**Underwater thruster motor for small craft**

**Who needs it and why**
- Owners of kayaks and powered surfboards, and builders of small ROVs, want electric drive that they can fit themselves.
- They need an underwater brushless motor with an open propeller. The battery and controller stay dry on board.

**Performance**
- Supply 12 to 48 V; speed constant 160 rpm/V.
- Motor input rating 1,500 W at 48 V and full speed.
- With the craft held still: 100 N of thrust continuously, and 200 N for ten seconds in any two minutes.
- Runs ahead and astern.

**Limits**
- Mass with propeller and leads: 1.9 kg at most.
- Length over all: 210 mm at most. Swept circle of the blades: 210 mm at most.

**Environment and use**
- IP68 at 10 m, in fresh water and sea water, with sand and weed about.
- A blade that hits a stone must not wreck the motor, and the propeller must not be lost. The owner repairs it ashore with hand tools and a cheap part.
- Whatever wears in keeping the water out can be renewed with hand tools.

**What it must fit**
- A strut clamp for a 65 mm round body, with a band up to 80 mm wide.
- Or a flat strut plate behind the motor, with four M4 screws on a 40 mm circle.
- A three-phase controller without sensor inputs, through three leads 0.6 m long with 5.5 mm bullet plugs. The leads must stay clear of the blades.

**Business**
- 3,000 a year.
- Works cost €120 or less.
- Processes and suppliers are open.

---

**Thrust, torque and heat**

1. **A large, slow propeller.** For 100 N held still, an ideal 186 mm disc needs 100^1.5 / √(2 × 1000 × 0.0272) = 136 W. A 100 mm disc needs about 250 W. I take 186 mm with 133 mm of pitch. At 70% of ideal it needs about 194 W, which is 1.8 N m at an estimated 1,020 rpm.

2. **Direct drive.** 160 rpm/V means 60 / (2π × 160) = 0.06 N m/A, so 1.8 N m takes 30 A. The 200 N peak takes about 3.7 N m, or 62 A. A gear stage would cut the current, but some 30 mm more length makes 215 mm, over the limit.

3. **Inner rotor in a dry housing.** A flooded outer rotor needs no shaft seal. But the clamp must grip something that stands still, so a fixed sleeve would take back the rotor's extra radius, and sand would reach the gap. With the stator outside, its heat goes straight through the tube into the water.

4. **Winding.** Nine teeth face six poles. Each coil has 9 turns of seven 0.56 mm wires, with three coils in series a phase, in star.
   - Constant: 2 × 27 turns × 0.866 × 1.0 T × 15 mm × 50 mm × √3 = 0.061 V s/rad, close to the 0.060 wanted.
   - Resistance: 54 turns × 0.13 m × 0.0172 / 1.72 mm² = 0.070 ohm.
   - Heat: 31.3² × 0.070 × 1.19 = 82 W at the controller's limit, with warm wire. I estimate 69 °C in the coils there and 124 °C after a peak. The wire bears 180 °C, but the PET slot liners only about 130 °C, and a clamp band round the stator isn't counted. The peak has to be measured with one on; the liners may need a hotter film.

**From blade to rotor**

5. **The pin fails first.** A 3 mm brass cross pin carries torque and ahead thrust. It shears at 7.07 mm² × 205 to 235 MPa × 9.95 mm = 14 to 17 N m, about four times the peak. The yoke's press fit must hold more. At its loosest, 0.0115 mm, it holds 68 MPa × 640 mm² × 0.08 × 6 mm = 21 N m. Flattening of the surfaces is left out: 0.002 mm lost brings it to 17 N m, so finish and fit have to be worked out before release.

6. **The propeller stays on.** Two dog-point set screws in the hub reach into a ring groove of the shaft. They take the pull astern and no torque, so after a strike the propeller spins free but isn't lost.

7. **Rotor.** Six 59.5° magnets close to a ring and so space each other on a steel yoke. The yoke is 0.4 mm longer than they are, so the brass balance rings bear on steel and not on a magnet. A 0.3 mm aramid sleeve leaves 0.5 mm of air.

8. **Thrust in one bearing.** A 6000 at the front is held both ways on shaft and carrier. Its static rating is just under 2 kN, against 200 N. An angular-contact pair would be stiffer, but costs more and isn't needed at this load. The rear 608 slides against a wave washer, so heat can't jam the shaft.

**Keeping water out for €120**

9. **Two lip seals.** A magnetic coupling has no rubbing seal, but needs a second set of magnets and a can; the cost aim rules it out. Two 12 x 22 x 7 seals sit in the cap's boss, with 3 mm of grease between them, behind a circlip. When they are renewed, the spacer goes on top and the outer lip gets a fresh track. That is one track only, and on a bare shaft the lips would wear the shaft itself. So they run on a hard sleeve, 12 mm outside, which an O-ring seals to the shaft and a 1.5 mm pin turns. The O-ring's groove leaves 8.4 mm of shaft. At the drive pin's 17 N m that means 17,000 / 116 = 146 MPa of shear; cold-drawn 316, which yields at 350 MPa, bears about 200. A strike at the blade's tip also bends the groove, by 183 N × 36 mm / 58 mm³ = 114 MPa; together √(114² + 3 × 146²) = 277 MPa, under the yield. Hits nearer the hub bend it more and are still to be worked out.

10. **Plain sockets and tie screws.** Screwed-in caps would twist the leads, and motor torque could undo them. Instead, four M3 x 90 screws pull carrier and rear cap onto the tube. At 0.7 N m each they give about 4.5 kN, which holds 4,500 × 0.15 to 0.19 × 0.030 = 20 to 26 N m by friction. They lie behind stator teeth, unevenly spaced, so the parts go together one way only. An O-ring on each cap is squeezed by a fifth.

11. **Aluminium body.** Tube, caps and carrier weigh about 0.37 kg in 6061. In stainless steel they would bring the thruster to some 2.5 kg.

**Leads beside a turning propeller**

12. **Exit at the front.** The strut plate covers the rear and the clamp covers the side. The leads therefore leave through the front cap and turn away in a bay 3 mm deep. They stay below 15 mm from the cap's face; the hub begins at 21 mm. An M6 hole takes the lead clamp.

13. **Two barriers.** A grommet squeezed between cap and carrier seals each jacket. Behind it, a soldered splice potted in its own well stops water that creeps along the strands.

**Making 3,000 a year**

- Propeller: die-cast A380, machined at bore and cross hole, painted. Milling three blades from solid would break the cost aim. The blades don't overlap along the axis, so two die halves suffice.
- Tube, caps and carrier: turned 6061-T6, the last three also milled. They need no dies, and turning gives the seats their fits.
- Stator: 143 stamped sheets of 0.35 mm, bonded.
- End plates and splice holder: moulded PA6-GF30, with draft.
- Slot liners: PET film, laser-cut and folded. Wedges: sawn phenolic strip.
- Shaft: cold-drawn 316, turned and ground. Its sleeve: 316, turned and ground, then case-hardened below 500 °C, which keeps it rustproof. Yoke: turned free-cutting steel, zinc-plated. Balance rings: turned brass. Spacers: turned acetal.
- Tie screws: cold-headed 304.
- Bought: magnets, bearings, seals, circlips, cap and set screws, drive and sleeve pins, wave washer, shim, grommets, splices, leads and plugs, and the stop lanyard with its switch and contactor; also winding wire, aramid cord, resin and grease, which are formed in place.

**Assembly, with the leads always going first**

1. Wind and impregnate the stator. Splice the leads, slide the holder down them and pot the wells.
2. Press up the rotor, wind its sleeve, balance it and fit the rear bearing.
3. Heat the tube to 180 °C. It opens by about 0.22 mm, more than the tightest fit of 0.145 mm. Lower the stator in from the rear.
4. Slide the carrier, with its bearing, down the leads and over the splice holder.
5. Guide the rotor in from the rear and fit the shaft circlip, then the O-ring and the shaft sleeve.
6. Lower the motor onto the rear cap and tighten the tie screws.
7. Fit the front cap with seals and grommets. Test for leaks through the last screw's hole, then close it.
8. Fit sleeve pin, spacer, drive pin, greased propeller and set screws. Solder on the plugs.

For service, the propeller comes off with one hex key. The lip seals then come out forwards, after drive pin, spacer and circlip. The sleeve stands 2.6 mm out of the boss; once drive pin, spacer and its own pin are out, pliers draw it off forwards.

**Check against the brief**

- 12 to 48 V, 160 rpm/V: 157 rpm/V by calculation, on an assumed 1.0 T; to be tested.
- 1,500 W: input met by calculation, 48 × 31.3 = 1,502 W; heat not shown. A setting of 30 A would give only 1,440 W, so the controller is set to 31.3 A, and the coils then shed 82 W. Iron loss at full speed comes on top and has to be worked out. Held still, this propeller draws only about 270 W at 30 A.
- 100 N continuous: to be tested.
- 200 N peak: missed at 12 V; from 16 V upward to be tested. With the coils at 124 °C it needs 1,020 × √2 / 160 + 62 × 0.070 × 1.41 = 15 V, and a little more for leads and controller, so a 12 V battery misses it. At 160 rpm/V there is no cheap cure: is 200 N from 16 V upward enough for you?
- Ahead and astern: met, as the drive pin takes torque both ways, and set screws and front bearing take the pull astern; changing over two leads also reverses it.
- Mass: met without the cage. The parts, with leads, add up to about 1.76 kg. That is the rated mass, and it leaves 0.14 kg for the cage and lead clamp.
- Length: met without the cage, 185.5 mm; the cage may add 24.5 mm. Swept circle: met, 186 mm.
- IP68 at 10 m: to be tested.
- Sand and weed: not shown. The spacer leaves only 0.5 mm open between hub and boss, but lip wear has to be tested.
- Sea water: open. A380 contains copper and corrodes in sea water where paint is lost. Bore and pin slot are bare and rely on grease. They need a coating, or the hub another alloy.
- Controller: no sensors needed, met. But it must limit phase current to 31.3 A, with 62 A for ten seconds, and cut out at stall. A battery fuse won't protect the winding. Can yours do that? Until you answer, this stays open.
- Blade strike: pin sized for it; to be tested.
- Renewal by hand tools: met for the lip seals, and for the sleeve and O-ring under them, which save the shaft and come off forwards.
- Clamp: met without the cage, on a 65 mm tube 102.8 mm long; beside an 80 mm band the cage may take 22.8 mm. Strut plate: met, four M4 on 40 mm.
- Leads: length and plugs met, 0.6 m and 5.5 mm. Clear of the blades: missed, since they stay clear only if the user clamps them at the M6 hole. So the works must fit that clamp. Its shape has to be worked out together with the cage, which the leads must pass: round the hole the bay has room for a foot of only 8 mm, and the head of an M6 cap screw would touch the boss.
- €120: not costed; parts and work have to be priced before release. Lip seals, a cast propeller, turned housing parts and plain ball bearings serve it; the hard sleeve and the stop switch with its contactor add to the cost.

Trade-offs I accept:
- After a strike there is no thrust until the pin is changed.
- The potted leads and shrunk-in stator can't be repaired.

The blades have no guard, and that I don't accept. They can cut a swimmer or a fallen rider, so a cage on the tube must enclose them, yet open with hand tools for a new pin. Its bars and its hold on the tube have to be worked out within the mass and length that are left. What the cage costs in thrust and mass has to be measured.

A stop lanyard cuts the power. It goes into the box with its switch and a contactor for 60 V and 80 A, which sits between battery and controller and opens when the lanyard is pulled.

You won't find the cage, the lead clamp or the lanyard set in the model that follows. I won't release it for sale until all three are in.

design.py (build123d, millimetres) builds the pieces and their assembly, and ends with product, the parts list, where each made piece names the folder of its shop programs. Its other words: bodies: what moves as one, the first standing still; joins: how the copies of a body hold; joints: a tree, each at 0 in the pose drawn; flexible: thin and springy; cables: drawn only; order: each copy with the way it comes from, and how far; show: about six seconds of the product at work; stands: false if it is held, hung or bolted down; mounted: what a wall, door or bench holds; in_place: wound, tied or threaded where it sits; carries: the load of its use; yearly: how many are made in a year; spec: the ratings, loads, sizes and flows of such a product; drives: what moves each axis; tools: tool points with their payload; tolerances: datums, sizes and fits that matter, by piece. Part 1 of 2:

FILE: design.py
"""Underwater brushless thruster: a sealed 65 x 111 inner-rotor motor with an open three-blade propeller.

Each piece is built about its own Z, the shaft's axis, with +Z toward the propeller ("front").
Stations (names in _Z) are measured along the shaft from the front cap's face.
"""

import functools
import math
from bisect import bisect

from build123d import *


AXIS_H = 100  # the shaft above the floor
PROPELLER_POSE = 81
BODY_D, BODY_L = 65, 111
RIM_CHAMFER, EDGE, LEAD_IN, TAP_MOUTH = 0.8, 0.3, 0.5, 0.4
HEAD_CHAMFER, TIP_CHAMFER, KEY_DEPTH = 0.1, 0.12, 0.55  # of a socket screw, in diameters
PLAY = 0.06  # comes off each spigot

# O-ring seats
CORD = 1.5
GLAND_DEPTH, GLAND_W = 1.2, 2.1  # a fifth of squeeze
MOUTH_L, MOUTH_R = 1, 0.4  # 22 degree lead-in of each bore that a seal enters

# Front cap; its spigot seals in the tube, so that all behind it is dry
CAP_FLANGE, SEAM = 4, 0.2  # the cap seats on the carrier, and its flange stays clear of the tube
CAP_T = 11
BOSS_D, BOSS_H = 30, 18  # holds the lip seals behind the hub
CAP_BORE = 18
SEAL_D, SEAL_W, SEAL_PLAY = 22, 7, 0.5  # lip seal 12 x 22 x 7, and the room that the stack leaves under the circlip
SEAL_SPACER = (21.8, 18, 3)  # outside, bore, length of the grease room; laid on top of new seals, it gives the outer lip a fresh track
GREASE_BORE = 12.2  # the grease is drawn clear of the shaft sleeve, and without what lies in the seals
SEAL_CLIP_D, SEAL_CLIP_W, CLIP_LAND = 23, 1.1, 1.5  # DIN 472 groove for a 22 bore
SEAL_CLIP_Z = BOSS_H - CLIP_LAND - SEAL_CLIP_W
SEAL_FLOOR_Z = SEAL_CLIP_Z - SEAL_PLAY - 2 * SEAL_W - SEAL_SPACER[2]
SCREW_R = 25
SCREW_ANGLES = [90 + 72 * k for k in range(1, 5)]  # four of five even places, the leads take the fifth
SCREW_D, SCREW_PITCH, SCREW_L, SCREW_CLEAR = 4, 0.7, 16, 4.3  # ISO 4762 M4 x 16, its length
BONDED_OD, BONDED_WEB, BONDED_ID, BONDED_T, BONDED_LIP = 7, 5.4, 4.5, 1, 0.15  # M4 bonded seal under each head
COUNTERBORE_D, COUNTERBORE_DEPTH = 7.5, 5.2
BAY_DEPTH, BAY_HALF, BAY_FLARE = 3, 13.6, 18  # the recess in which the leads turn away; half its width at the axis
BAY_R, BAY_CORNER = 16, 2.5
CLAMP_R, CLAMP_ANGLE, CLAMP_D, CLAMP_PITCH = 20, 133, 6, 1  # M6 in the bay, for the lead clamp that the works must fit
CLAMP_THREAD, CLAMP_DRILL = 5, 6.5  # blind
LEAD_D = 4.8  # 12 AWG in silicone
LEAD_R, LEAD_ANGLES, LEAD_HOLE, LEAD_MOUTH = 23.5, (110, 90, 70), 5, 6.6
GROMMET_D, GROMMET_NECK, GROMMET_POCKET, GROMMET_SQUEEZE = 7, 5.8, 5, 0.8  # the neck lines the cap's hole up to the bay

# Housing tube: the carrier and the front cap slide into one socket, the rear cap into the other
REAR_FLANGE, REAR_PLUG_L = 4, 11.5  # the plug finds its bore 4.5 before the rear bearing meets its seat
CARRIER_L = 13
TUBE_Z = -CAP_FLANGE - SEAM
TUBE_L = BODY_L + TUBE_Z - REAR_FLANGE
SOCKET_D, FRONT_SOCKET, REAR_SOCKET = 62, CAP_T + CARRIER_L + TUBE_Z, REAR_PLUG_L + 0.5
SPIGOT_D = SOCKET_D - PLAY
PLUG_GLAND = 1.9  # from a plug's shoulder to its O-ring groove
LAND_D = 58  # the shoulder for carrier and stator

# Four tie screws run from the carrier through notches in the stator into the rear cap. They lie behind teeth, unevenly spaced, so that the three
# go together one way only. At 0.7 N m each they draw the tube's ends shut with 4.5 kN, which holds 25 N m by friction, ahead and astern.
TIE_R, TIE_ANGLES = 27.3, (50, 130, 210, 330)
TIE_D, TIE_PITCH, TIE_L, TIE_ROLLED, TIE_CLEAR = 3, 0.5, 90, 12, 3.4  # M3, threaded at the tip only
TIE_HEAD_D, TIE_KEY = 5.5, 2.5  # the head of ISO 4762
TIE_HEAD_W, TIE_HEAD_DEPTH, TIE_THREAD, TIE_DRILL = 6, 4, 7, 8.2

# Bearing carrier and rear cap
FRONT_BEARING = (10, 26, 8, 15.1)  # ISO 15 6000: bore, outside, width, inner ring
REAR_BEARING = (8, 22, 7, 12.5)  # ISO 15 608
REAR_FLOAT = 0.02  # a G7 seat, in which the wave washer can slide the 608
RING_GAP = 0.3  # between a bearing's turning and its standing part
BALL_D, RACEWAY, BALL_PLAY = 4, 0.5, 0.03  # the row of balls is drawn as one bead, in the inner ring's raceway
BEARING_CLIP_D, BEARING_CLIP_W = 27.2, 1.3  # DIN 472 groove for a 26 bore
BEARING_DEPTH = CLIP_LAND + BEARING_CLIP_W
CARRIER_BORE, CARRIER_WEB = 22, 2.5  # the web over the splice holder seats the grommets, and takes a pull on the leads
REAR_T, SKIRT_D, SEAT_MOUTH = 11.5, 59.5, 1  # the mouth catches the rear bearing where the magnets have drawn it 0.6 aside
WAVE_OD, WAVE_ID, WAVE_T, WAVE_H = 21.6, 17.8, 0.3, 1.2  # 2.06 high when free, so that it presses with 30 N
SHIM = (21.9, 16, 0.5)  # DIN 988; keeps the wave washer off the aluminium, and is chosen to set its height
POCKET_R, POCKET_W, POCKET_ARC, POCKET_DEPTH = 21, 12, 26, 8  # leave four ribs round the rear bearing
MOUNT_PCD, MOUNT_COUNT, MOUNT_ANGLE, MOUNT_THREAD, MOUNT_DRILL = 40, 4, 45, 7, 9.2  # M4 for the strut, square to the leads' exit

# Stator: nine teeth, each with 9 turns of 7 x 0.56 wire, which with its enamel fills 62% of the coil; three coils in series a phase, in star; 160 rpm/V
STATOR_Z = -39
STATOR_D, STATOR_BORE = 59, 30
SHRINK_FIT, RIM_TOLERANCE = 0.1, 0.045  # the sheets' oversize in the tube's H7 bore, and what the die may stray each way
SHEET_T, SHEETS, TEETH = 0.35, 143, 9
STACK_L = SHEET_T * SHEETS
TOOTH_W, TOOTH_NECK, TOOTH_ROOT = 5.6, 17, 25
SLOT_MOUTH, SLOT_LIP, SLOT_CORNER = 2.4, 16, 0.8
PLATE_T, PLATE_D, PLATE_BORE = 1.2, 56.4, 30.6
LINER_T, LINER_GAP = 0.25, 0.02
LINER_L = STACK_L + 2 * PLATE_T
WEDGE_R, WEDGE_T, WEDGE_W = 16.4, 1, 4.8  # closes each slot behind the liner's lips
COIL_FROM, COIL_TO, COIL_GAP = 17.2, 24.2, 0.25
FENCE_T, FENCE_W, FENCE_DRAFT, FENCE_ROOT = 1, 4.8, 0.5, 0.3
FENCES = ((COIL_FROM - FENCE_ROOT - FENCE_T, 4), (COIL_TO + FENCE_ROOT, 5.5))  # keep each coil off the rotor and the tie screws: radius, height
WIRE_D = 1.8  # the seven strands together
TOP_TOOTH = 90
TOOTH_ANGLES = [TOP_TOOTH + 360 * (k - 1) / TEETH for k in range(TEETH)]
NOTCH_ANGLES = [a - TOP_TOOTH for a in TIE_ANGLES]

# Splice holder: it stands on the stator, keeps each splice in a well of its own, and keys the carrier as that slides on
SPLICE_D, SPLICE_L = 5.6, 7  # DIN 46341 parallel splice for 4 to 6 mm2
JACKET_L, RESIN_COVER = 3, 1.5  # how far the resin reaches along the lead's jacket and along the tail
WELL_D, WELL_MOUTH, WELL_ROUND, WELL_DEPTH = 6.4, 6.7, 0.5, JACKET_L + SPLICE_L + RESIN_COVER
HOLDER_W, HOLDER_TOP, HOLDER_DRAFT, HOLDER_PLAY = 9.8, 1.3, 0.75, 0.2
HOLDER_H = WELL_DEPTH + HOLDER_TOP
LEG_R, LEG_T, TAB_W, TAB_T, TAB_H = 27.6, 1.4, 3.2, 0.9, 1  # the leg's tab lies in a notch of the end plate

# Rotor
POLES, MAGNET_ARC, MAGNET_T, MAGNET_L, GLUE = 6, 59.5, 3, 50, 0.05  # the six arcs close to a ring, and so space each other
YOKE_D, YOKE_L, YOKE_BORE = 22.3, MAGNET_L + 0.4, 12  # the balance rings bear on the yoke, never on a magnet
MAGNET_D = YOKE_D + 2 * (GLUE + MAGNET_T)
AIR_GAP, RING_T = 0.5, 3
SHAFT_D, SHAFT_PLAY = 10, 0.05
BEARING_FIT, YOKE_FIT = 0.006, 0.035  # k5 under the bearings, the middle of s6 in the H7 bores of yoke and rings
COLLAR_D, NECK_D = 14, 11
SEAT_LAND, WAIST_D = 9, 11.7  # the yoke is pressed on oiled, and grips on a land at each end
GROOVE_W, GROOVE_DEPTH = 1.1, 0.2  # DIN 471 groove for a 10 shaft, and the grinding reliefs
NOSE_D, NOSE_L = 8.4, 2.2  # leads the sleeve's O-ring onto the shaft
PIN_D, DRIVE_PIN_L, DRIVE_PIN_CLEAR = 3, 16, 3.1  # ISO 2338 pin, and its hole in the shaft
KEEPER_D, KEEPER_PITCH, KEEPER_L, DOG_D, DOG_L = 4, 0.7, 8, 2.5, 2  # ISO 4028 M4 x 8, one sunk in each end of the cone's cross hole
KEEPER_GROOVE_D, KEEPER_GROOVE_W, DOG_PLAY = 7, 3.2, 0.2  # their points lie free in a ring groove: they take the pull astern, and no torque
KEEPER_R = KEEPER_GROOVE_D / 2 + DOG_PLAY + KEEPER_L
SPACER_D, SPACER_BORE, SPACER_T = 24, 12.8, 2.5  # a free washer, captive between hub and boss; it shuts in the sleeve's pin
TRACK_D, TRACK_L, TRACK_GAP = 12, 24, 0.4  # the hard sleeve on which both lips run, and its distance from the hub
TRACK_RING, TRACK_CORD, TRACK_GLAND_D, TRACK_GLAND_W = 8, 1, 8.4, 1.4  # its O-ring, in a groove of the shaft; a fifth of squeeze
TRACK_PIN_D, TRACK_PIN_L, TRACK_PIN_CLEAR = 1.5, 12, 1.6  # ISO 2338 pin that turns it, and the pin's hole in the shaft

# Propeller, 186 x 133 (7 1/4 x 5 1/4), right hand; heights from the hub's base, the first blade along +X
HUB_Z = 21
BLADES, PITCH, RAKE = 3, 133, 5
BLADE_R, BLADE_H = 55, 26.5  # a point on the blade's middle line
BLADE_OUTLINE = [(9, -13.5), (23.5, -26), (39, -31.5), (53, -32.5), (65, -30), (75.5, -24.5), (84.5, -17), (91, -6.5),
                 (92.5, 7), (87.5, 19.5), (77, 27), (64.5, 29.5), (53.5, 28), (43, 24.5), (31.5, 19.5), (20, 14.7), (9, 7.5)]
BLADE_ROOT, RIM_T = 11, 1.8
BELLY_ROOT, BELLY_TIP = 4, 0.8  # how far the blade's back swells
CONE = [(22.7, 0), (22.3, 12), (21.1, 24), (18.8, 34), (14.7, 43), (9.7, 49), (0, 53.5)]
HUB_L = CONE[-1][1]
DRUM_R, DRUM_DRAFT = 23.2, 1  # under each blade the hub keeps its full width, up to a step behind the trailing edge
STEP_FOOT, STEP_TOP, STEP_ROUND = 58, 44, 2.2
NIB_H, NIB_ROUND, LAND_LIFT = 38.3, 0.8, 0.7
FACE_BLEND = [(-50, 0.8), (-42, 2.2), (-34, 3), (-24, 3), (-14, 3), (-4, 3), (6, 2.8), (16, 2.2), (26, 1.5), (35, 0.8)]  # angle, size
BACK_BLEND = [(-44, 0.8), (-36, 1.8), (-28, 3), (-18, 3), (-8, 3), (2, 3), (12, 3), (20, 2.4), (28, 0.8)]
PIN_ANGLE, KEEPER_H = 9, 38
SCOOP_R, SCOOP_H, SCOOP_LEAN, SCOOP_FALL, SCOOP_ROUND, SCOOP_EDGE = 14.7, 35.5, 12, 25, 2.5, 2
HOLLOW = [(7.4, 0), (19.9, 0), (19.3, 12), (17.6, 22), (12.8, 34), (11.4, 42.5), (8.6, 42.5)]  # cored from the base
WEB_T, CORE_DRAFT, CORE_ROUND, CORE_BEND = 7.6, 1.5, 1, 12
BORE_DEPTH, PILOT_D, PILOT_DEPTH = 43.5, 9.5, 49.5
SLOT_W, SLOT_L, SLOT_DEPTH, SLOT_DRAFT = DRIVE_PIN_CLEAR, DRIVE_PIN_L + 0.6, 6, 2.5  # for the drive pin

# Stations that follow from the sizes above
CARRIER_Z = -CAP_T
FRONT_BEARING_Z = CARRIER_Z - BEARING_DEPTH - FRONT_BEARING[2]
CLIP_Z = FRONT_BEARING_Z + FRONT_BEARING[2]
HOLDER_Z = CARRIER_Z - CARRIER_WEB - HOLDER_PLAY - HOLDER_H
SPLICE_Z = HOLDER_Z + RESIN_COVER
STATOR_END_Z = STATOR_Z - STACK_L
YOKE_Z = STATOR_Z - YOKE_L
COLLAR_Z = STATOR_Z + RING_T
WAIST_FRONT_Z, WAIST_REAR_Z = STATOR_Z - SEAT_LAND, YOKE_Z + SEAT_LAND
SEAT_END_Z = YOKE_Z - RING_T - 1
JOURNAL_Z = REAR_T - BODY_L
SHAFT_END_Z = JOURNAL_Z - REAR_BEARING[2]
SHAFT_TIP_Z = HUB_Z + BORE_DEPTH - 0.5
DRIVE_PIN_Z = HUB_Z + SLOT_DEPTH - PIN_D / 2
KEEPER_Z = HUB_Z + KEEPER_H
TRACK_Z = HUB_Z - TRACK_GAP - TRACK_L
TRACK_RING_Z = BOSS_H - 2
TRACK_PIN_Z = BOSS_H + 1.3  # clear of the boss, so that the pin comes out sideways

# The leads, 0.6 m long, as they lie from the bay to the floor: right, up, forward of the cap's middle
PLUG_D, PLUG_L, SLEEVE_D, SLEEVE_L = 5.5, 10, 7, 18
LEAD_WAYS = [
    [(-22.5, 30.5, 11.5), (-31.5, 38.5, 11), (-49.5, 55, 7), (-69, 61, 3), (-85.5, 59.5, -1), (-103.5, 54.5, -6), (-125, 43, -13), (-158, 0, -28), (-178, -60, -46)],
    [(-17, 35, 12), (-25.5, 44, 12), (-43.5, 59, 9), (-67.5, 65.5, 4), (-83.5, 65, 1), (-101.5, 59, -3), (-127, 46, -8), (-166, 0, -20), (-190, -60, -38)],
    [(-19, 43.5, 11), (-27.5, 53.5, 8), (-49, 61.5, -3), (-83, 54, -21), (-116, 39.5, -35), (-136, 24, -42), (-157, -12, -51), (-168, -60, -62)]]
LOOP_CENTRE, LOOP_RADII, LOOP_ANGLES = (-247, -54), (50, 42, 58), range(-50, -211, -40)  # their curl on the floor: right, forward
LOOP_RUNS = (127, 125, 106)  # straight on from there to each plug

FOOT = (Align.CENTER, Align.CENTER, Align.MIN)
HANG = (Align.CENTER, Align.CENTER, Align.MAX)


def tan(degrees):
    return math.tan(math.radians(degrees))


def polar(r, angle, z=0):
    return Vector(r * math.cos(math.radians(angle)), r * math.sin(math.radians(angle)), z)


def meridian(angle):
    """The plane through the axis at that angle: its x is the radius, its y the height."""
    return Plane.XZ.rotated((0, 0, angle))


def half_section(points):
    """The sketch of a turned piece, from (diameter, z) corners."""
    with BuildSketch(Plane.XZ) as sketch:
        with BuildLine():
            Polyline(*[(d / 2, z) for d, z in points], close=True)
        make_face()
    return sketch.sketch


def drill_point(d):
    return d / 2 / tan(70)


def tapped_hole(d, pitch, thread, drilled, flat=False):
    """A blind, countersunk hole that goes down from z = 0."""
    core = d - pitch
    with BuildPart() as hole:
        revolve(half_section([(0, 0), (d + 2 * TAP_MOUTH, 0), (d, -TAP_MOUTH), (d, -thread), (core, -thread), (core, -drilled),
                              (0, -drilled - (0 if flat else drill_point(core)))]), Axis.Z)
    return hole.part


def notches(width, angles):
    """Round-ended notches on the tie screws' circle, open to the rim."""
    with BuildSketch() as sketch:
        for angle in angles:
            SlotCenterPoint(polar(BODY_D / 2, angle), polar(TIE_R, angle), width)
    return sketch.sketch


# ---------------------------------------------------------------- propeller

def between(points, x):
    k = min(max(bisect([p[0] for p in points], x), 1), len(points) - 1)
    (x0, y0), (x1, y1) = points[k - 1], points[k]
    return y0 + (y1 - y0) * (x - x0) / (x1 - x0)


def helicoid(r, angle):
    """The height of the pitch surface."""
    return BLADE_H + PITCH * angle / 360 + (r - BLADE_R) * tan(RAKE)


@functools.cache
def blade_edges():
    """The leading and the trailing edge, each from root to tip."""
    outline = Edge.make_spline([Vector(p) for p in BLADE_OUTLINE])
    points = [(p.X, p.Y) for p in outline.positions([k / 1500 for k in range(1501)])]
    tip = points.index(max(points))
    return points[:tip + 1], points[tip:][::-1]


@functools.cache
def cone_line():
    return Edge.make_spline([Vector(p) for p in CONE], [Vector(-tan(CORE_DRAFT), 1), Vector(-1, 0)])


@functools.cache
def cone_radii():
    return [(p.Y, p.X) for p in cone_line().positions([k / 200 for k in range(201)])]


def cone_r(z):
    return between(cone_radii(), z)


def drum_r(z):
    return DRUM_R + z * tan(DRUM_DRAFT)


def blade_heights(x, y):
    """The blade's back and face over a point: a plate with a round rim on the pitch surface, with a belly on its back."""
    lead, trail = blade_edges()
    y0, y1, span = between(lead, x), between(trail, x), (x - BLADE_ROOT) / (lead[-1][0] - BLADE_ROOT)
    full = math.sqrt(max(1 - ((2 * y - y0 - y1) / (y1 - y0)) ** 2, 0) * (1 - span**3))
    middle, rim = helicoid(math.hypot(x, y), math.degrees(math.atan2(y, x))), RIM_T / 2 * math.tanh(4 * full)
    return middle - rim - (BELLY_ROOT + (BELLY_TIP - BELLY_ROOT) * span) * full**2, middle + rim


def blade_section(x, count=32):
    y0, y1 = (between(edge, x) for edge in blade_edges())
    points = []
    for k in range(count):
        around = polar((y1 - y0) / 2, 360 * k / count - 90)
        y = (y0 + y1) / 2 + around.X
        points.append(Vector(x, y, blade_heights(x, y)[around.Y > 0]))
    return Face(Wire([Edge.make_spline(points, periodic=True, parameters=list(range(count + 1)))]))


def blade():
    """Lofted through sections that crowd toward the round tip."""
    span = blade_edges()[0][-1][0] - BLADE_ROOT
    with BuildPart() as part:
        loft([blade_section(BLADE_ROOT + span * math.sin(math.radians(a)) ** 1.25) for a in (*range(0, 85, 4), 87.5)])
    return part.part


def step_plane():
    """The leaning face from one blade's trailing root down to the next one's leading root."""
    foot, top = polar(DRUM_R, STEP_FOOT), polar(DRUM_R, STEP_TOP, NIB_H)
    return Plane(top, z_dir=(top - foot).cross(polar(1, STEP_TOP)))


def ramp(inner, outer, lift, floor):
    """All that lies under one blade's pitch surface."""
    with BuildPart() as part:
        loft([Face(Wire.make_polygon([polar(inner, a, floor), polar(outer, a, floor), *(polar(r, a, helicoid(r, a) + lift) for r in (outer, inner))]))
              for a in range(-80, 71, 10)])
    return part.part


def land():
    """The full-width part of the hub under one blade, which ends in the nib."""
    step = step_plane()
    with BuildPart() as part:
        Cone(DRUM_R, drum_r(NIB_H), NIB_H, rotation=(0, 0, 140), align=FOOT)
        split(bisect_by=step, keep=Keep.BOTTOM)
        fillet([e for e in part.edges() if e.bounding_box().size.Z > NIB_H / 2 and e.center().Y > 0], STEP_ROUND)
        fillet([e for e in part.edges().group_by(Axis.Z)[-1]], NIB_ROUND)
        add(ramp(BLADE_ROOT - 1, DRUM_R + 3, LAND_LIFT, -12), mode=Mode.INTERSECT)
    return part.part


def root_blend(sizes, wall, way):
    """The fillet along a blade's root, sunk a little into both: way 1 joins face and cone, -1 back and drum."""
    sink, sections = 0.15, []
    for angle, size in sizes:
        def height(r):
            return blade_heights(polar(r, angle).X, polar(r, angle).Y)[way > 0]
        r = wall(height(wall(height(DRUM_R))))
        top, under = height(r) + way * size, height(r + size) - way * RIM_T / 2
        foot, head = polar(r + size, angle, height(r + size) - way * sink), polar(wall(top) - sink, angle, top)
        hollow = (foot + head) / 2 - polar(1, angle, way) * sink * size
        corners = [head, polar(r - 5, angle, top), polar(r - 5, angle, under), polar(r + size, angle, under), foot]
        sections.append(Face(Wire([Edge.make_three_point_arc(foot, hollow, head), *map(Edge.make_line, corners, corners[1:])])))
    with BuildPart() as part:
        loft(sections)
    return part.part


def hub_hollow():
    """Two cored pockets, which leave a boss round the bore and a web along the pins."""
    deep = HOLLOW[-1][1]
    with BuildPart() as part:
        with BuildSketch(meridian(PIN_ANGLE)) as room:
            Polygon(*HOLLOW, align=None)
            fillet(room.vertices().filter_by_position(Axis.Y, 1, deep - 1), CORE_BEND)
        revolve(axis=Axis.Z)
        with BuildSketch(meridian(PIN_ANGLE + 90)):
            half = WEB_T / 2 + deep * tan(CORE_DRAFT)
            Polygon((-WEB_T / 2, 0), (WEB_T / 2, 0), (half, deep), (-half, deep), align=None)
        extrude(amount=DRUM_R, both=True, mode=Mode.SUBTRACT)
        sides = part.faces().filter_by(GeomType.PLANE).filter_by(lambda face: face.center().Z > 1)
        fillet([e for e in sides.edges() if e.bounding_box().max.Z > 1], CORE_ROUND)
    return part.part


@functools.cache
def propeller_casting():
    around = [Rot(0, 0, 360 * k / BLADES) for k in range(BLADES)]
    features = [land(), blade(), root_blend(FACE_BLEND, cone_r, 1), root_blend(BACK_BLEND, drum_r, -1)]
    hollow = hub_hollow()
    with BuildPart() as part:
        with BuildSketch(meridian(PIN_ANGLE - 70)):
            with BuildLine():
                add(cone_line())
                Polyline(CONE[-1], (0, 0), CONE[0])
            make_face()
        revolve(axis=Axis.Z)
        with BuildSketch(meridian(PIN_ANGLE)) as scoops:  # one at each end of the cross hole
            corner = SCOOP_R + (KEEPER_H - SCOOP_H) * tan(SCOOP_LEAN)
            Polygon((corner, SCOOP_H), (DRUM_R, SCOOP_H - (DRUM_R - corner) * tan(SCOOP_FALL)), (DRUM_R, HUB_L),
                    (corner - (HUB_L - SCOOP_H) * tan(SCOOP_LEAN), HUB_L), align=None)
            fillet(scoops.vertices().sort_by(Axis.Y)[1], SCOOP_ROUND)
            mirror(about=Plane.YZ)
        extrude(amount=DRUM_R, both=True, mode=Mode.SUBTRACT)
        dome = part.faces().sort_by(SortBy.AREA)[-1]
        fillet([e for rim in dome.inner_wires() for e in rim.edges()], SCOOP_EDGE)
        for feature in features:
            add([turn * feature for turn in around])
        add(hollow, mode=Mode.SUBTRACT)
        Cone(PILOT_D / 2, PILOT_D / 2 - PILOT_DEPTH * tan(CORE_DRAFT), PILOT_DEPTH, align=FOOT, mode=Mode.SUBTRACT)
        with BuildSketch(Plane.XY.offset(SLOT_DEPTH)):
            RectangleRounded(SLOT_L, SLOT_W, CORE_ROUND / 2, rotation=PIN_ANGLE)
        extrude(amount=-SLOT_DEPTH, taper=-SLOT_DRAFT, mode=Mode.SUBTRACT)
    return part.part


def make_propeller():
    casting = propeller_casting()
    with BuildPart() as part:
        add(casting)
        revolve(half_section([(0, 0), (SHAFT_D + 2 * LEAD_IN, 0), (SHAFT_D, LEAD_IN), (SHAFT_D, BORE_DEPTH), (0, BORE_DEPTH + drill_point(SHAFT_D))]),
                Axis.Z, mode=Mode.SUBTRACT)
        with BuildSketch(meridian(PIN_ANGLE + 90)):
            with Locations((0, KEEPER_H)):
                Circle(KEEPER_D / 2)
        extrude(amount=SCOOP_R + 2, both=True, mode=Mode.SUBTRACT)
    return part.part


# ---------------------------------------------------------------- housing

def socket(end, way, depth):
    """The inside of one end of the tube, from its mouth at z = end."""
    return [(d, end + way * z) for d, z in ((SOCKET_D + 2 * MOUTH_R, 0), (SOCKET_D, MOUTH_L), (SOCKET_D, depth))]


def plug(shoulder, way, length):
    """The outside of a cap's spigot, with its O-ring groove, from the flange's rim on."""
    floor = SOCKET_D - 2 * GLAND_DEPTH
    steps = [(BODY_D, -EDGE), (BODY_D - 2 * EDGE, 0), (SPIGOT_D, 0), (SPIGOT_D, PLUG_GLAND), (floor, PLUG_GLAND), (floor, PLUG_GLAND + GLAND_W),
             (SPIGOT_D, PLUG_GLAND + GLAND_W), (SPIGOT_D, length - LEAD_IN), (SPIGOT_D - 2 * LEAD_IN, length)]
    return [(d, shoulder + way * z) for d, z in steps]


def make_housing_tube():
    """z = 0 is the front end."""
    seat = STATOR_Z - TUBE_Z
    with BuildPart() as part:
        revolve(half_section([(BODY_D - 2 * EDGE, 0), (BODY_D, -EDGE), (BODY_D, EDGE - TUBE_L), (BODY_D - 2 * EDGE, -TUBE_L), *socket(-TUBE_L, 1, REAR_SOCKET),
                              (STATOR_D + 2 * MOUTH_R, REAR_SOCKET - TUBE_L), (STATOR_D, REAR_SOCKET + MOUTH_L - TUBE_L), (STATOR_D, seat), (LAND_D, seat),
                              (LAND_D, -FRONT_SOCKET), *socket(0, -1, FRONT_SOCKET)[::-1]]), Axis.Z)
    return part.part


def bay_outline():
    """The fan-shaped recess above the boss."""
    with BuildSketch() as bay:
        reach = BODY_D / 2 + 2 * BAY_CORNER + 2
        top = BAY_HALF + reach * tan(BAY_FLARE)
        Polygon((-BAY_HALF, 0), (BAY_HALF, 0), (top, reach), (-top, reach), align=None)
        Circle(BAY_R, mode=Mode.SUBTRACT)
        fillet(bay.vertices().group_by(Axis.Y)[0], BAY_CORNER)
    return bay.sketch


def make_front_cap():
    """z = 0 is the face."""
    groove = BOSS_H - CLIP_LAND
    bay, clamp_hole = bay_outline(), tapped_hole(CLAMP_D, CLAMP_PITCH, CLAMP_THREAD, CLAMP_DRILL, flat=True)
    with BuildPart() as part:
        revolve(half_section([(SEAL_D + 2 * MOUTH_R, BOSS_H), (BOSS_D - 2 * RIM_CHAMFER, BOSS_H), (BOSS_D, BOSS_H - RIM_CHAMFER), (BOSS_D, 0),
                              (BODY_D - 2 * RIM_CHAMFER, 0), (BODY_D, -RIM_CHAMFER), *plug(-CAP_FLANGE, -1, CAP_T - CAP_FLANGE),
                              (CAP_BORE, -CAP_T), (CAP_BORE, SEAL_FLOOR_Z), (SEAL_D, SEAL_FLOOR_Z), (SEAL_D, groove - SEAL_CLIP_W), (SEAL_CLIP_D, groove - SEAL_CLIP_W),
                              (SEAL_CLIP_D, groove), (SEAL_D, groove), (SEAL_D, BOSS_H - MOUTH_L)]), Axis.Z)
        extrude(bay, amount=BAY_DEPTH, dir=(0, 0, -1), mode=Mode.SUBTRACT)
        with Locations(*[polar(SCREW_R, a) for a in SCREW_ANGLES]):
            CounterBoreHole(SCREW_CLEAR / 2, COUNTERBORE_D / 2, COUNTERBORE_DEPTH)
        with Locations(polar(CLAMP_R, CLAMP_ANGLE, -BAY_DEPTH)):
            add(clamp_hole, mode=Mode.SUBTRACT)
        with Locations(*[polar(LEAD_R, a, -BAY_DEPTH) for a in LEAD_ANGLES]):
            CounterSinkHole(GROMMET_NECK / 2, LEAD_MOUTH / 2, counter_sink_angle=90)
        with Locations(*[Location(polar(LEAD_R, a, -CAP_T), (180, 0, 0)) for a in LEAD_ANGLES]):
            CounterSinkHole(GROMMET_D / 2, GROMMET_D / 2 + EDGE, GROMMET_POCKET, counter_sink_angle=90)
    return part.part


def lead_arc(radius=LEAD_R):
    return Edge.make_three_point_arc(*[polar(radius, a) for a in LEAD_ANGLES])


def make_bearing_carrier():
    """z = 0 is the front face."""
    seat, floor = FRONT_BEARING[1], -BEARING_DEPTH - FRONT_BEARING[2]
    heads = notches(TIE_HEAD_W, TIE_ANGLES)
    with BuildPart() as part:
        revolve(half_section([(seat + 2 * EDGE, 0), (SPIGOT_D - 2 * EDGE, 0), (SPIGOT_D, -EDGE), (SPIGOT_D, LEAD_IN - CARRIER_L), (SPIGOT_D - 2 * LEAD_IN, -CARRIER_L),
                              (CARRIER_BORE, -CARRIER_L), (CARRIER_BORE, floor), (seat, floor), (seat, -BEARING_DEPTH), (BEARING_CLIP_D, -BEARING_DEPTH),
                              (BEARING_CLIP_D, -CLIP_LAND), (seat, -CLIP_LAND), (seat, -EDGE)]), Axis.Z)
        with BuildSketch(Plane.XY.offset(-CARRIER_WEB)):
            SlotArc(lead_arc(), HOLDER_W + 2 * HOLDER_PLAY)
        extrude(amount=-CARRIER_L, mode=Mode.SUBTRACT)
        with Locations(*[Location(polar(LEAD_R, a, -CARRIER_WEB), (180, 0, 0)) for a in LEAD_ANGLES]):
            CounterSinkHole(LEAD_HOLE / 2, LEAD_MOUTH / 2, counter_sink_angle=90)
        with Locations(*[polar(SCREW_R, a) for a in SCREW_ANGLES]):
            CounterSinkHole(SCREW_D / 2, SCREW_D / 2 + TAP_MOUTH, counter_sink_angle=90)
        extrude(heads, amount=TIE_HEAD_DEPTH, dir=(0, 0, -1), mode=Mode.SUBTRACT)
        with Locations(*[polar(TIE_R, a) for a in TIE_ANGLES]):
            Hole(TIE_CLEAR / 2)
    return part.part


def make_rear_cap():
    """z = 0 is the thruster's rear face."""
    seat, end = REAR_BEARING[1] + REAR_FLOAT, REAR_FLANGE + REAR_PLUG_L
    floor = REAR_T - REAR_BEARING[2] - WAVE_H - SHIM[2]
    mount_hole, tie_hole = tapped_hole(SCREW_D, SCREW_PITCH, MOUNT_THREAD, MOUNT_DRILL), tapped_hole(TIE_D, TIE_PITCH, TIE_THREAD, TIE_DRILL)
    with BuildPart() as part:
        revolve(half_section([(0, 0), (BODY_D - 2 * RIM_CHAMFER, 0), (BODY_D, RIM_CHAMFER), *plug(REAR_FLANGE, 1, REAR_PLUG_L), (SKIRT_D, end), (SKIRT_D, REAR_T),
                              (seat + 2 * SEAT_MOUTH, REAR_T), (seat, REAR_T - SEAT_MOUTH), (seat, floor), (0, floor)]), Axis.Z)
        with BuildSketch(Plane.XY.offset(REAR_T)):
            with PolarLocations(0, MOUNT_COUNT):
                SlotArc(Edge.make_three_point_arc(*[polar(POCKET_R, k * POCKET_ARC / 2) for k in (-1, 0, 1)]), POCKET_W)
        extrude(amount=-POCKET_DEPTH, mode=Mode.SUBTRACT)
        with Locations(*[polar(TIE_R, a, REAR_T) for a in TIE_ANGLES]):
            add(tie_hole, mode=Mode.SUBTRACT)
        with PolarLocations(MOUNT_PCD / 2, MOUNT_COUNT, start_angle=MOUNT_ANGLE):
            add(mount_hole, rotation=(180, 0, 0), mode=Mode.SUBTRACT)
    return part.part


def make_tie_screw():
    return make_socket_screw(TIE_D, TIE_L, TIE_HEAD_D, TIE_KEY)


# ---------------------------------------------------------------- stator

def slot_corners():
    """Half a slot, from its mouth to the middle of its floor; the slot lies along +X."""
    half = 180 / TEETH
    flank = [Vector(u, -TOOTH_W / 2).rotate(Axis.Z, half) for u in (TOOTH_NECK, TOOTH_ROOT)]
    return [(STATOR_BORE / 2 - 1, SLOT_MOUTH / 2), (SLOT_LIP, SLOT_MOUTH / 2), *[(p.X, p.Y) for p in flank], (TOOTH_ROOT / math.cos(math.radians(half)), 0)]


def slot_outline():
    side = slot_corners()
    with BuildSketch() as slot:
        Polygon(*[(x, -y) for x, y in side], *side[-2::-1], align=None)
        fillet(slot.vertices().sort_by(Axis.X)[-3:], SLOT_CORNER)
    return slot.sketch


def make_stator_sheet():
    """A tooth lies along +X."""
    slot, ties = slot_outline(), notches(TIE_CLEAR, NOTCH_ANGLES)
    with BuildPart() as part:
        with BuildSketch():
            Circle((STATOR_D + SHRINK_FIT) / 2)
            Circle(STATOR_BORE / 2, mode=Mode.SUBTRACT)
            with PolarLocations(0, TEETH, start_angle=180 / TEETH):
                add(slot, mode=Mode.SUBTRACT)
            add(ties, mode=Mode.SUBTRACT)
        extrude(amount=SHEET_T)
    return part.part


def make_end_plate():
    """A tooth lies along +X; the notch behind that one takes the splice holder's tab."""
    slot, ties = slot_outline(), notches(TIE_CLEAR, [0, *NOTCH_ANGLES])
    with BuildPart() as part:
        with BuildSketch():
            Circle(PLATE_D / 2)
            Circle(PLATE_BORE / 2, mode=Mode.SUBTRACT)
            with PolarLocations(0, TEETH, start_angle=180 / TEETH):
                add(slot, mode=Mode.SUBTRACT)
        extrude(amount=PLATE_T)
        for radius, height in FENCES:
            with BuildPart(mode=Mode.PRIVATE) as fence:
                for z, less in ((PLATE_T, 0), (PLATE_T + height, 2 * height * tan(FENCE_DRAFT))):
                    with BuildSketch(Plane.XY.offset(z)):
                        Rectangle(FENCE_T - less, FENCE_W - less)
                loft(ruled=True)
            with PolarLocations(radius + FENCE_T / 2, TEETH):
                add(fence.part)
        top = part.faces().filter_by(Axis.Z).filter_by_position(Axis.Z, PLATE_T / 2, 1.5 * PLATE_T)[0]
        fillet([e for wire in top.inner_wires() if len(wire.edges()) == 4 for e in wire.edges()], FENCE_ROOT)
        extrude(ties, amount=2 * PLATE_T, dir=(0, 0, 1), mode=Mode.SUBTRACT)
    return part.part


def liner_corners(inset):
    """The corners of a line that runs round the slot from lip to lip, inset from the iron."""
    upper = [Vector(p) for p in slot_corners()[1:]]
    corners = [*[Vector(p.X, -p.Y) for p in upper], *upper[-2::-1]]
    inward = [(b - a).normalized().rotate(Axis.Z, 90) for a, b in zip(corners, corners[1:])]
    moved = [p + (m + n) * inset / (1 + m.dot(n)) for p, m, n in zip(corners, [inward[0], *inward], [*inward, inward[-1]])]
    return [(p.X, p.Y) for p in moved]


def make_slot_liner():
    """Drawn in its slot, which lies along +X; it reaches through both end plates."""
    with BuildPart() as part:
        with BuildSketch():
            with BuildLine():
                for inset in (LINER_GAP, LINER_GAP + LINER_T):
                    FilletPolyline(*liner_corners(inset), radius=SLOT_CORNER - inset)
                for end in (0, -1):
                    Line(liner_corners(LINER_GAP)[end], liner_corners(LINER_GAP + LINER_T)[end])
            make_face()
        extrude(amount=LINER_L, dir=(0, 0, 1))
    return part.part


def wedge_corners():
    """The wedge's section in its slot; both bevels lie on the liner's lips."""
    (x0, y0), (x1, y1) = liner_corners(LINER_GAP + LINER_T)[:-3:-1]
    slope = (y1 - y0) / (x1 - x0)
    side = [(WEDGE_R, y0 + (WEDGE_R - x0) * slope), (x0 + (WEDGE_W / 2 - y0) / slope, WEDGE_W / 2), (WEDGE_R + WEDGE_T, WEDGE_W / 2)]
    return [*[(x, -y) for x, y in side], *side[::-1]]


def make_slot_wedge():
    with BuildPart() as part:
        with BuildSketch():
            Polygon(*wedge_corners(), align=None)
        extrude(amount=LINER_L)
    return part.part


COIL_CORE_W = TOOTH_W + 2 * (LINER_GAP + LINER_T)


def coil_build(radius):
    """How thick the turns lie at that distance along the tooth."""
    return radius * tan(180 / TEETH) - COIL_GAP - COIL_CORE_W / 2


def make_coil():
    """Round the tooth that lies along +X; z = 0 is the middle of the stack."""
    with BuildPart() as part:
        for radius in (COIL_FROM, COIL_TO):
            with BuildSketch(Plane.YZ.offset(radius)):
                build = coil_build(radius)
                RectangleRounded(COIL_CORE_W + 2 * build, LINER_L + 2 * build, build)
        loft()
        Box(2 * STATOR_D, COIL_CORE_W, LINER_L, mode=Mode.SUBTRACT)
    return part.part


def drafted_arc(radius, width, height):
    """A curved wall along the three leads, which narrows away from z = 0."""
    with BuildPart() as part:
        for z in (0, height):
            with BuildSketch(Plane.XY.offset(z)):
                SlotArc(lead_arc(radius), width - 2 * abs(z) * tan(HOLDER_DRAFT))
        loft(ruled=True)
    return part.part


def holder_body():
    body = drafted_arc(LEAD_R, HOLDER_W, HOLDER_H)
    with BuildPart() as part:
        add(body)
        chamfer(part.edges().group_by(Axis.Z)[-1], LEAD_IN)
    return part.part


def well():
    with BuildPart() as part:
        Cone(WELL_MOUTH / 2, WELL_D / 2, WELL_DEPTH, align=FOOT)
        fillet(part.edges().group_by(Axis.Z)[-1], WELL_ROUND)
    return part.part


def make_splice_holder():
    """It slides down the leads and over the splices; its wells are open toward the stator, at z = 0."""
    foot = STATOR_Z + PLATE_T - HOLDER_Z
    body, leg, room = holder_body(), drafted_arc(LEG_R, LEG_T, foot), well()
    with BuildPart() as part:
        add([body, leg])
        with BuildSketch(Plane.XY.offset(foot)):
            with Locations(polar(LEG_R, TOP_TOOTH)):
                SlotOverall(TAB_W, TAB_T)
        extrude(amount=-TAB_H)
        with Locations(*[polar(LEAD_R, a) for a in LEAD_ANGLES]):
            add(room, mode=Mode.SUBTRACT)
            Hole(LEAD_D / 2)
    return part.part


def make_potting():
    """Fills one well round jacket, splice and tail; z = 0 is the well's mouth."""
    room = well()
    with BuildPart() as part:
        add(room)
        Hole(WIRE_D / 2)
        with Locations((0, 0, RESIN_COVER)):
            Cylinder(SPLICE_D / 2, SPLICE_L, align=FOOT, mode=Mode.SUBTRACT)
            Cylinder(LEAD_D / 2, WELL_DEPTH, align=FOOT, mode=Mode.SUBTRACT)
    return part.part


# ---------------------------------------------------------------- rotor

def make_shaft():
    """Drawn at its stations; the drive pin's hole runs along X."""
    out, front, seat, rear = SHAFT_D - SHAFT_PLAY, FRONT_BEARING[0] + BEARING_FIT, YOKE_BORE + YOKE_FIT, REAR_BEARING[0] + BEARING_FIT
    with BuildPart() as part:
        revolve(half_section([(0, SHAFT_TIP_Z), (NOSE_D, SHAFT_TIP_Z), (out, SHAFT_TIP_Z - NOSE_L), (out, CLIP_Z + GROOVE_W), (front, CLIP_Z + GROOVE_W),
                              (front, FRONT_BEARING_Z), (COLLAR_D - 2 * EDGE, FRONT_BEARING_Z), (COLLAR_D, FRONT_BEARING_Z - EDGE), (COLLAR_D, COLLAR_Z), (seat, COLLAR_Z),
                              (seat, WAIST_FRONT_Z), (WAIST_D, WAIST_FRONT_Z - MOUTH_L), (WAIST_D, WAIST_REAR_Z + MOUTH_L), (seat, WAIST_REAR_Z),
                              (seat, SEAT_END_Z + MOUTH_L), (NECK_D, SEAT_END_Z), (NECK_D, JOURNAL_Z), (rear, JOURNAL_Z), (rear, SHAFT_END_Z + LEAD_IN),
                              (rear - 2 * LEAD_IN, SHAFT_END_Z), (0, SHAFT_END_Z)]), Axis.Z)
        for d, z in ((SHAFT_D, CLIP_Z), (SHAFT_D, FRONT_BEARING_Z), (YOKE_BORE, COLLAR_Z - GROOVE_W), (REAR_BEARING[0], JOURNAL_Z - GROOVE_W)):
            with BuildSketch(Plane.XY.offset(z)):
                Circle(COLLAR_D / 2)
                Circle(d / 2 - GROOVE_DEPTH, mode=Mode.SUBTRACT)
            extrude(amount=GROOVE_W, mode=Mode.SUBTRACT)
        for z, floor, width in ((KEEPER_Z, KEEPER_GROOVE_D, KEEPER_GROOVE_W), (TRACK_RING_Z, TRACK_GLAND_D, TRACK_GLAND_W)):
            with BuildSketch(Plane.XY.offset(z)):
                Circle(COLLAR_D / 2)
                Circle(floor / 2, mode=Mode.SUBTRACT)
            extrude(amount=width / 2, both=True, mode=Mode.SUBTRACT)
        for d, z in ((DRIVE_PIN_CLEAR, DRIVE_PIN_Z), (TRACK_PIN_CLEAR, TRACK_PIN_Z)):
            with Locations(Plane.YZ.shift_origin((0, 0, z))):
                Hole(d / 2)
    return part.part


def ring(outside, bore, length, lead_in=0):
    """A plain ring on z = 0, with a lead-in at both ends of its bore."""
    with BuildPart() as part:
        Cylinder(outside / 2, length, align=FOOT)
        Hole(bore / 2)
        if lead_in:
            chamfer(part.edges().filter_by(GeomType.CIRCLE).sort_by(SortBy.RADIUS)[:2], lead_in)
    return part.part


def make_shaft_sleeve():
    """z = 0 is its inner end, which slides over the O-ring; the pin's hole runs along X."""
    with BuildPart() as part:
        revolve(half_section([(SHAFT_D + 2 * LEAD_IN, 0), (TRACK_D, 0), (TRACK_D, TRACK_L - EDGE), (TRACK_D - 2 * EDGE, TRACK_L),
                              (SHAFT_D, TRACK_L), (SHAFT_D, LEAD_IN)]), Axis.Z)
        with Locations(Plane.YZ.shift_origin((0, 0, TRACK_PIN_Z - TRACK_Z))):
            Hole(TRACK_PIN_D / 2)
    return part.part


def make_rotor_yoke():
    return ring(YOKE_D, YOKE_BORE, YOKE_L, LEAD_IN)


def make_balance_ring():
    return ring(MAGNET_D, YOKE_BORE, RING_T, EDGE)


def make_magnet_sleeve():
    return ring(STATOR_BORE - 2 * AIR_GAP, MAGNET_D, YOKE_L + 2 * RING_T)


def make_spacer():
    return ring(SPACER_D, SPACER_BORE, SPACER_T, EDGE)


def make_seal_spacer():
    return ring(*SEAL_SPACER, EDGE)


def make_seal_grease():
    return ring(SEAL_SPACER[1], GREASE_BORE, SEAL_SPACER[2])


def make_magnet():
    with BuildPart() as part:
        with BuildSketch(meridian(-MAGNET_ARC / 2)):
            with Locations((MAGNET_D / 2 - MAGNET_T / 2, MAGNET_L / 2)):
                Rectangle(MAGNET_T, MAGNET_L)
        revolve(axis=Axis.Z, revolution_arc=MAGNET_ARC)
    return part.part


# ---------------------------------------------------------------- standard parts

def make_socket_screw(d, length, head, key):
    """ISO 4762."""
    with BuildPart() as part:
        Cylinder(head / 2, d, align=FOOT)
        Cylinder(d / 2, length, align=HANG)
        chamfer(part.edges().group_by(Axis.Z)[-1], HEAD_CHAMFER * d)
        chamfer(part.edges().group_by(Axis.Z)[0], TIP_CHAMFER * d)
        with BuildSketch(Plane.XY.offset(d)):
            RegularPolygon(key / 2, 6, major_radius=False)
        extrude(amount=-KEY_DEPTH * d, mode=Mode.SUBTRACT)
    return part.part


def make_inner_ring(bore, outside, width, inner):
    with BuildPart() as part:
        Cylinder(inner / 2, width, align=FOOT)
        Hole(bore / 2)
        with Locations((0, 0, width / 2)):
            Torus(inner / 2 - RACEWAY + BALL_D / 2, BALL_D / 2 + BALL_PLAY, mode=Mode.SUBTRACT)
    return part.part


def make_outer_ring(bore, outside, width, inner):
    with BuildPart() as part:
        Cylinder(outside / 2, width, align=FOOT)
        chamfer(part.edges().filter_by(GeomType.CIRCLE), EDGE)
        Hole(inner / 2 + RING_GAP)
        with Locations((0, 0, width / 2)):
            Torus(inner / 2 - RACEWAY + BALL_D / 2, BALL_D / 2)
    return part.part


def make_o_ring(bore, cord=CORD):
    with BuildPart() as part:
        Torus((bore + cord) / 2, cord / 2)
    return part.part


def make_lip_seal():
    """As it sits in its bore and on the shaft sleeve. The closed side lies on z = 0; the lip and its garter spring face the water."""
    r = TRACK_D / 2
    h, w = SEAL_D / 2 - r, SEAL_W
    case = [(0.93, 0), (1, 0.1), (1, 0.9), (0.93, 1), (0.76, 1), (0.72, 0.95), (0.72, 0.28)]
    lip = [(0.3, 0.28), (0.25, 0.42), (0.3, 0.56), (0.3, 0.76), (0.36, 0.8), (0.36, 0.88), (0.3, 0.95), (0.23, 0.95), (0, 0.72), (0.205, 0.28), (0.22, 0)]
    with BuildPart() as part:
        with BuildSketch(Plane.XZ):
            with BuildLine():
                Polyline(*[(r + a * h, b * w) for a, b in case], *[(r + a * w, b * w) for a, b in lip], close=True)
            make_face()
            with Locations((r + 0.34 * w, 0.66 * w)):
                Circle(0.07 * w)
        revolve(axis=Axis.Z)
    return part.part


def make_wave_washer():
    wave = (WAVE_H - WAVE_T) / 2
    rims = [Edge.make_spline([polar(d / 2, a, wave + wave * math.cos(math.radians(3 * a))) for a in range(0, 360, 10)], periodic=True) for d in (WAVE_ID, WAVE_OD)]
    with BuildPart() as part:
        extrude(Face.make_surface_from_curves(*rims), amount=WAVE_T, dir=(0, 0, 1))
    return part.part


def make_shaft_circlip(thick=1, lug=3.3, back=1.8, hole=1.5, wide=3, gap=2.4):
    """DIN 471, in its groove."""
    inner, across = SHAFT_D / 2 - GROOVE_DEPTH, (gap + wide) / 2
    with BuildPart() as part:
        with BuildSketch() as flat:
            with Locations((0, 0.2 * back)):
                Circle(inner + 0.8 * back)
            with Locations((-across, -0.6 * inner), (across, -0.6 * inner)):
                Rectangle(wide, inner + lug, align=(Align.CENTER, Align.MAX))
            Circle(inner + lug, mode=Mode.INTERSECT)
            Circle(inner, mode=Mode.SUBTRACT)
            Rectangle(gap, inner + 2 * lug, align=(Align.CENTER, Align.MAX), mode=Mode.SUBTRACT)
            fillet(flat.vertices(), 0.15 * back)
            down = math.sqrt((inner + lug - hole) ** 2 - across**2)
            with Locations((-across, -down), (across, -down)):
                Circle(hole / 2, mode=Mode.SUBTRACT)
        extrude(amount=thick)
    return part.part


def make_bore_circlip(groove, thick, lug, back, gap, hole=2):
    """DIN 472, in its groove."""
    outer = groove / 2
    reach, across = outer - lug + hole, gap / 2 + hole
    turn = math.asin(across / reach)
    with BuildPart() as part:
        with BuildSketch() as flat:
            Circle(outer + back)
            with Locations((0, -0.2 * back)):
                Circle(outer - 0.8 * back, mode=Mode.SUBTRACT)
            with Locations(Rot(0, 0, math.degrees(turn))):
                with Locations((-gap / 4, -outer)):
                    Rectangle(2 * hole + gap / 2, 2 * lug)
            mirror(about=Plane.YZ)
            Circle(outer, mode=Mode.INTERSECT)
            Rectangle(gap, 2 * outer, align=(Align.CENTER, Align.MAX), mode=Mode.SUBTRACT)
            fillet(flat.vertices(), 0.2 * back)
            with Locations(*[(side * across, -reach * math.cos(turn)) for side in (-1, 1)]):
                Circle(hole / 2, mode=Mode.SUBTRACT)
        extrude(amount=thick)
    return part.part


def make_pin(d, length):
    """ISO 2338."""
    with BuildPart() as part:
        Cylinder(d / 2, length, align=FOOT)
        chamfer(part.edges().filter_by(GeomType.CIRCLE), 0.1 * d)
    return part.part


def make_keeper_pin(key=2, socket_depth=2.5):
    """ISO 4028, with its top on z = 0."""
    root = KEEPER_D - 2 * LEAD_IN
    with BuildPart() as part:
        revolve(half_section([(0, 0), (root, 0), (KEEPER_D, -LEAD_IN), (KEEPER_D, DOG_L + LEAD_IN - KEEPER_L), (root, DOG_L - KEEPER_L),
                              (DOG_D, DOG_L - KEEPER_L), (DOG_D, -KEEPER_L), (0, -KEEPER_L)]), Axis.Z)
        with BuildSketch():
            RegularPolygon(key / 2, 6, major_radius=False)
        extrude(amount=-socket_depth, mode=Mode.SUBTRACT)
    return part.part


def make_screw_seal_ring():
    return ring(BONDED_OD, BONDED_WEB, BONDED_T)


def make_screw_seal_lip():
    """Drawn free: it stands out on both sides of its ring until the screw is tight."""
    crest = [BONDED_ID + share * (BONDED_WEB - BONDED_ID) for share in (0.25, 0.5)]
    lower = [(BONDED_ID, 0.3 * BONDED_T), *[(d, -BONDED_LIP) for d in crest], (BONDED_WEB, 0)]
    with BuildPart() as part:
        revolve(half_section([*lower, *[(d, BONDED_T - z) for d, z in lower[::-1]]]), Axis.Z)
    return part.part


def make_grommet():
    """Drawn at its free length, and stretched over the lead. Between cap and carrier its body squeezes the jacket to 4.2, and so seals and grips it."""
    with BuildPart() as part:
        Cylinder(GROMMET_D / 2, GROMMET_POCKET + GROMMET_SQUEEZE, align=FOOT)
        Cylinder(GROMMET_NECK / 2, CAP_T - BAY_DEPTH + GROMMET_SQUEEZE / 2, align=FOOT)
        Hole(LEAD_D / 2)
    return part.part


def make_splice():
    """Crimped on lead and tail, and run full of solder, so that no water creeps along the strands."""
    with BuildPart() as part:
        Cylinder(SPLICE_D / 2, SPLICE_L, align=FOOT)
    return part.part

def make_bullet_plug():
    """The lead is soldered in at z = 0."""
    with BuildPart() as part:
        Cylinder(SLEEVE_D / 2, SLEEVE_L, align=FOOT)
        Cylinder(PLUG_D / 2, SLEEVE_L + PLUG_L, align=FOOT)
        fillet(part.edges().group_by(Axis.Z)[-1], PLUG_D / 4)
    return part.part


# ---------------------------------------------------------------- assembly

MOTOR = Location((0, 0, AXIS_H), (90, 0, 0))
PIN_POSE = PROPELLER_POSE + PIN_ANGLE
KEEPER_ANGLES = (PIN_POSE, PIN_POSE + 180)
PLUG_HEADING = LOOP_ANGLES[-1] - 90


def station(z, angle=0, r=0):
    return MOTOR * Location(polar(r, angle, z), (0, 0, angle))


def level(r, angle):
    """A step along the floor, in the motor's frame."""
    return polar(r, angle).rotate(Axis.X, 90)


def on_loop(k, angle, d=LEAD_D):
    return Vector(LOOP_CENTRE[0], d / 2 - AXIS_H, LOOP_CENTRE[1]) + level(LOOP_RADII[k], angle)


def plug_place(k):
    return on_loop(k, LOOP_ANGLES[-1], SLEEVE_D) + level(LOOP_RUNS[k], PLUG_HEADING)


if __name__ == "__main__":
    sheet, end_plate, liner, wedge, coil = make_stator_sheet(), make_end_plate(), make_slot_liner(), make_slot_wedge(), make_coil()
    magnet, balance_ring, lip_seal, keeper_pin = make_magnet(), make_balance_ring(), make_lip_seal(), make_keeper_pin()
    splice, potting, grommet, bullet_plug = make_splice(), make_potting(), make_grommet(), make_bullet_plug()
    cap_screw, tie_screw = make_socket_screw(SCREW_D, SCREW_L, 7, 3), make_tie_screw()
    seal_ring, seal_lip, tube_o_ring = make_screw_seal_ring(), make_screw_seal_lip(), make_o_ring(SOCKET_D - 2 * CORD)
    gland = PLUG_GLAND + GLAND_W / 2
    assembly = Compound(children=[
        station(TUBE_Z) * make_housing_tube(),  # Housing tube-1
        station(0) * make_front_cap(),  # Front cap-1
        station(CARRIER_Z) * make_bearing_carrier(),  # Bearing carrier-1
        station(-BODY_L) * make_rear_cap(),  # Rear cap-1
        *[station(z) * tube_o_ring for z in (-CAP_FLANGE - gland, REAR_FLANGE - BODY_L + gland)],  # Tube O-ring
        *[station(CARRIER_Z - TIE_HEAD_DEPTH, a, TIE_R) * tie_screw for a in TIE_ANGLES],  # Tie screw
        *[station(BONDED_T - COUNTERBORE_DEPTH, a, SCREW_R) * cap_screw for a in SCREW_ANGLES],  # Cap screw
        *[station(-COUNTERBORE_DEPTH, a, SCREW_R) * seal_ring for a in SCREW_ANGLES],  # Screw seal ring
        *[station(-COUNTERBORE_DEPTH, a, SCREW_R) * seal_lip for a in SCREW_ANGLES],  # Screw seal lip
        *[station(SEAL_FLOOR_Z + k * (SEAL_W + SEAL_SPACER[2])) * lip_seal for k in range(2)],  # Lip seal
        station(SEAL_FLOOR_Z + SEAL_W) * make_seal_spacer(),  # Seal spacer-1
        station(SEAL_FLOOR_Z + SEAL_W) * make_seal_grease(),  # Seal grease-1
        station(SEAL_CLIP_Z) * make_bore_circlip(SEAL_CLIP_D, 1, 4.2, 2.5, 5.1),  # Seal circlip-1
        station(FRONT_BEARING_Z) * make_outer_ring(*FRONT_BEARING),  # Front bearing outer ring-1
        station(FRONT_BEARING_Z) * make_inner_ring(*FRONT_BEARING),  # Front bearing inner ring-1
        station(CLIP_Z) * make_bore_circlip(BEARING_CLIP_D, 1.2, 4.7, 2.8, 5.3),  # Bearing circlip-1
        station(CLIP_Z) * make_shaft_circlip(),  # Shaft circlip-1
        station(SHAFT_END_Z) * make_outer_ring(*REAR_BEARING),  # Rear bearing outer ring-1
        station(SHAFT_END_Z) * make_inner_ring(*REAR_BEARING),  # Rear bearing inner ring-1
        station(SHAFT_END_Z - WAVE_H) * make_wave_washer(),  # Wave washer-1
        station(SHAFT_END_Z - WAVE_H - SHIM[2]) * ring(*SHIM),  # Shim-1
        *[station(STATOR_Z - (k + 1) * SHEET_T, TOP_TOOTH) * sheet for k in range(SHEETS)],  # Stator sheet
        station(STATOR_Z, TOP_TOOTH) * end_plate,  # End plate-1
        station(STATOR_END_Z, TOP_TOOTH) * Rot(180, 0, 0) * end_plate,  # End plate-2
        *[station(STATOR_END_Z - PLATE_T, a + 180 / TEETH) * liner for a in TOOTH_ANGLES],  # Slot liner
        *[station(STATOR_END_Z - PLATE_T, a + 180 / TEETH) * wedge for a in TOOTH_ANGLES],  # Slot wedge
        *[station(STATOR_Z - STACK_L / 2, a) * coil for a in TOOTH_ANGLES],  # Coil
        *[station(SPLICE_Z, a, LEAD_R) * splice for a in LEAD_ANGLES],  # Lead splice
        station(HOLDER_Z) * make_splice_holder(),  # Splice holder-1
        *[station(HOLDER_Z, a, LEAD_R) * potting for a in LEAD_ANGLES],  # Potting
        *[station(CARRIER_Z - GROMMET_SQUEEZE / 2, a, LEAD_R) * grommet for a in LEAD_ANGLES],  # Lead grommet
        *[MOTOR * Location(Plane(plug_place(k), z_dir=level(1, PLUG_HEADING))) * bullet_plug for k in range(3)],  # Bullet plug
        station(0, PIN_POSE) * make_shaft(),  # Shaft-1
        station(TRACK_RING_Z) * make_o_ring(TRACK_RING, TRACK_CORD),  # Sleeve O-ring-1
        station(TRACK_Z, PIN_POSE) * make_shaft_sleeve(),  # Shaft sleeve-1
        station(TRACK_PIN_Z, PIN_POSE, -TRACK_PIN_L / 2) * Rot(0, 90, 0) * make_pin(TRACK_PIN_D, TRACK_PIN_L),  # Sleeve pin-1
        station(YOKE_Z) * make_rotor_yoke(),  # Rotor yoke-1
        *[station(STATOR_Z - MAGNET_L, 360 * k / POLES) * magnet for k in range(POLES)],  # Magnet
        *[station(z) * balance_ring for z in (STATOR_Z, YOKE_Z - RING_T)],  # Balance ring
        station(YOKE_Z - RING_T) * make_magnet_sleeve(),  # Magnet sleeve-1
        station(HUB_Z - SPACER_T) * make_spacer(),  # Spacer-1
        station(DRIVE_PIN_Z, PIN_POSE, -DRIVE_PIN_L / 2) * Rot(0, 90, 0) * make_pin(PIN_D, DRIVE_PIN_L),  # Drive pin-1
        station(HUB_Z, PROPELLER_POSE) * make_propeller(),  # Propeller-1
        *[station(KEEPER_Z, a, KEEPER_R) * Rot(0, 90, 0) * keeper_pin for a in KEEPER_ANGLES],  # Keeper pin
    ])


def spot(*point):
    """A point of the motor, in the product's frame."""
    return [round(v, 3) for v in (MOTOR * Location(Vector(*point))).position]


def toward(*way):
    """A direction of the motor, in the product's frame."""
    x, y, z = Vector(*way).normalized()
    return [round(v, 4) for v in (x, -z, y)]


def copies(name, count):
    return [f"{name}-{k + 1}" for k in range(count)]
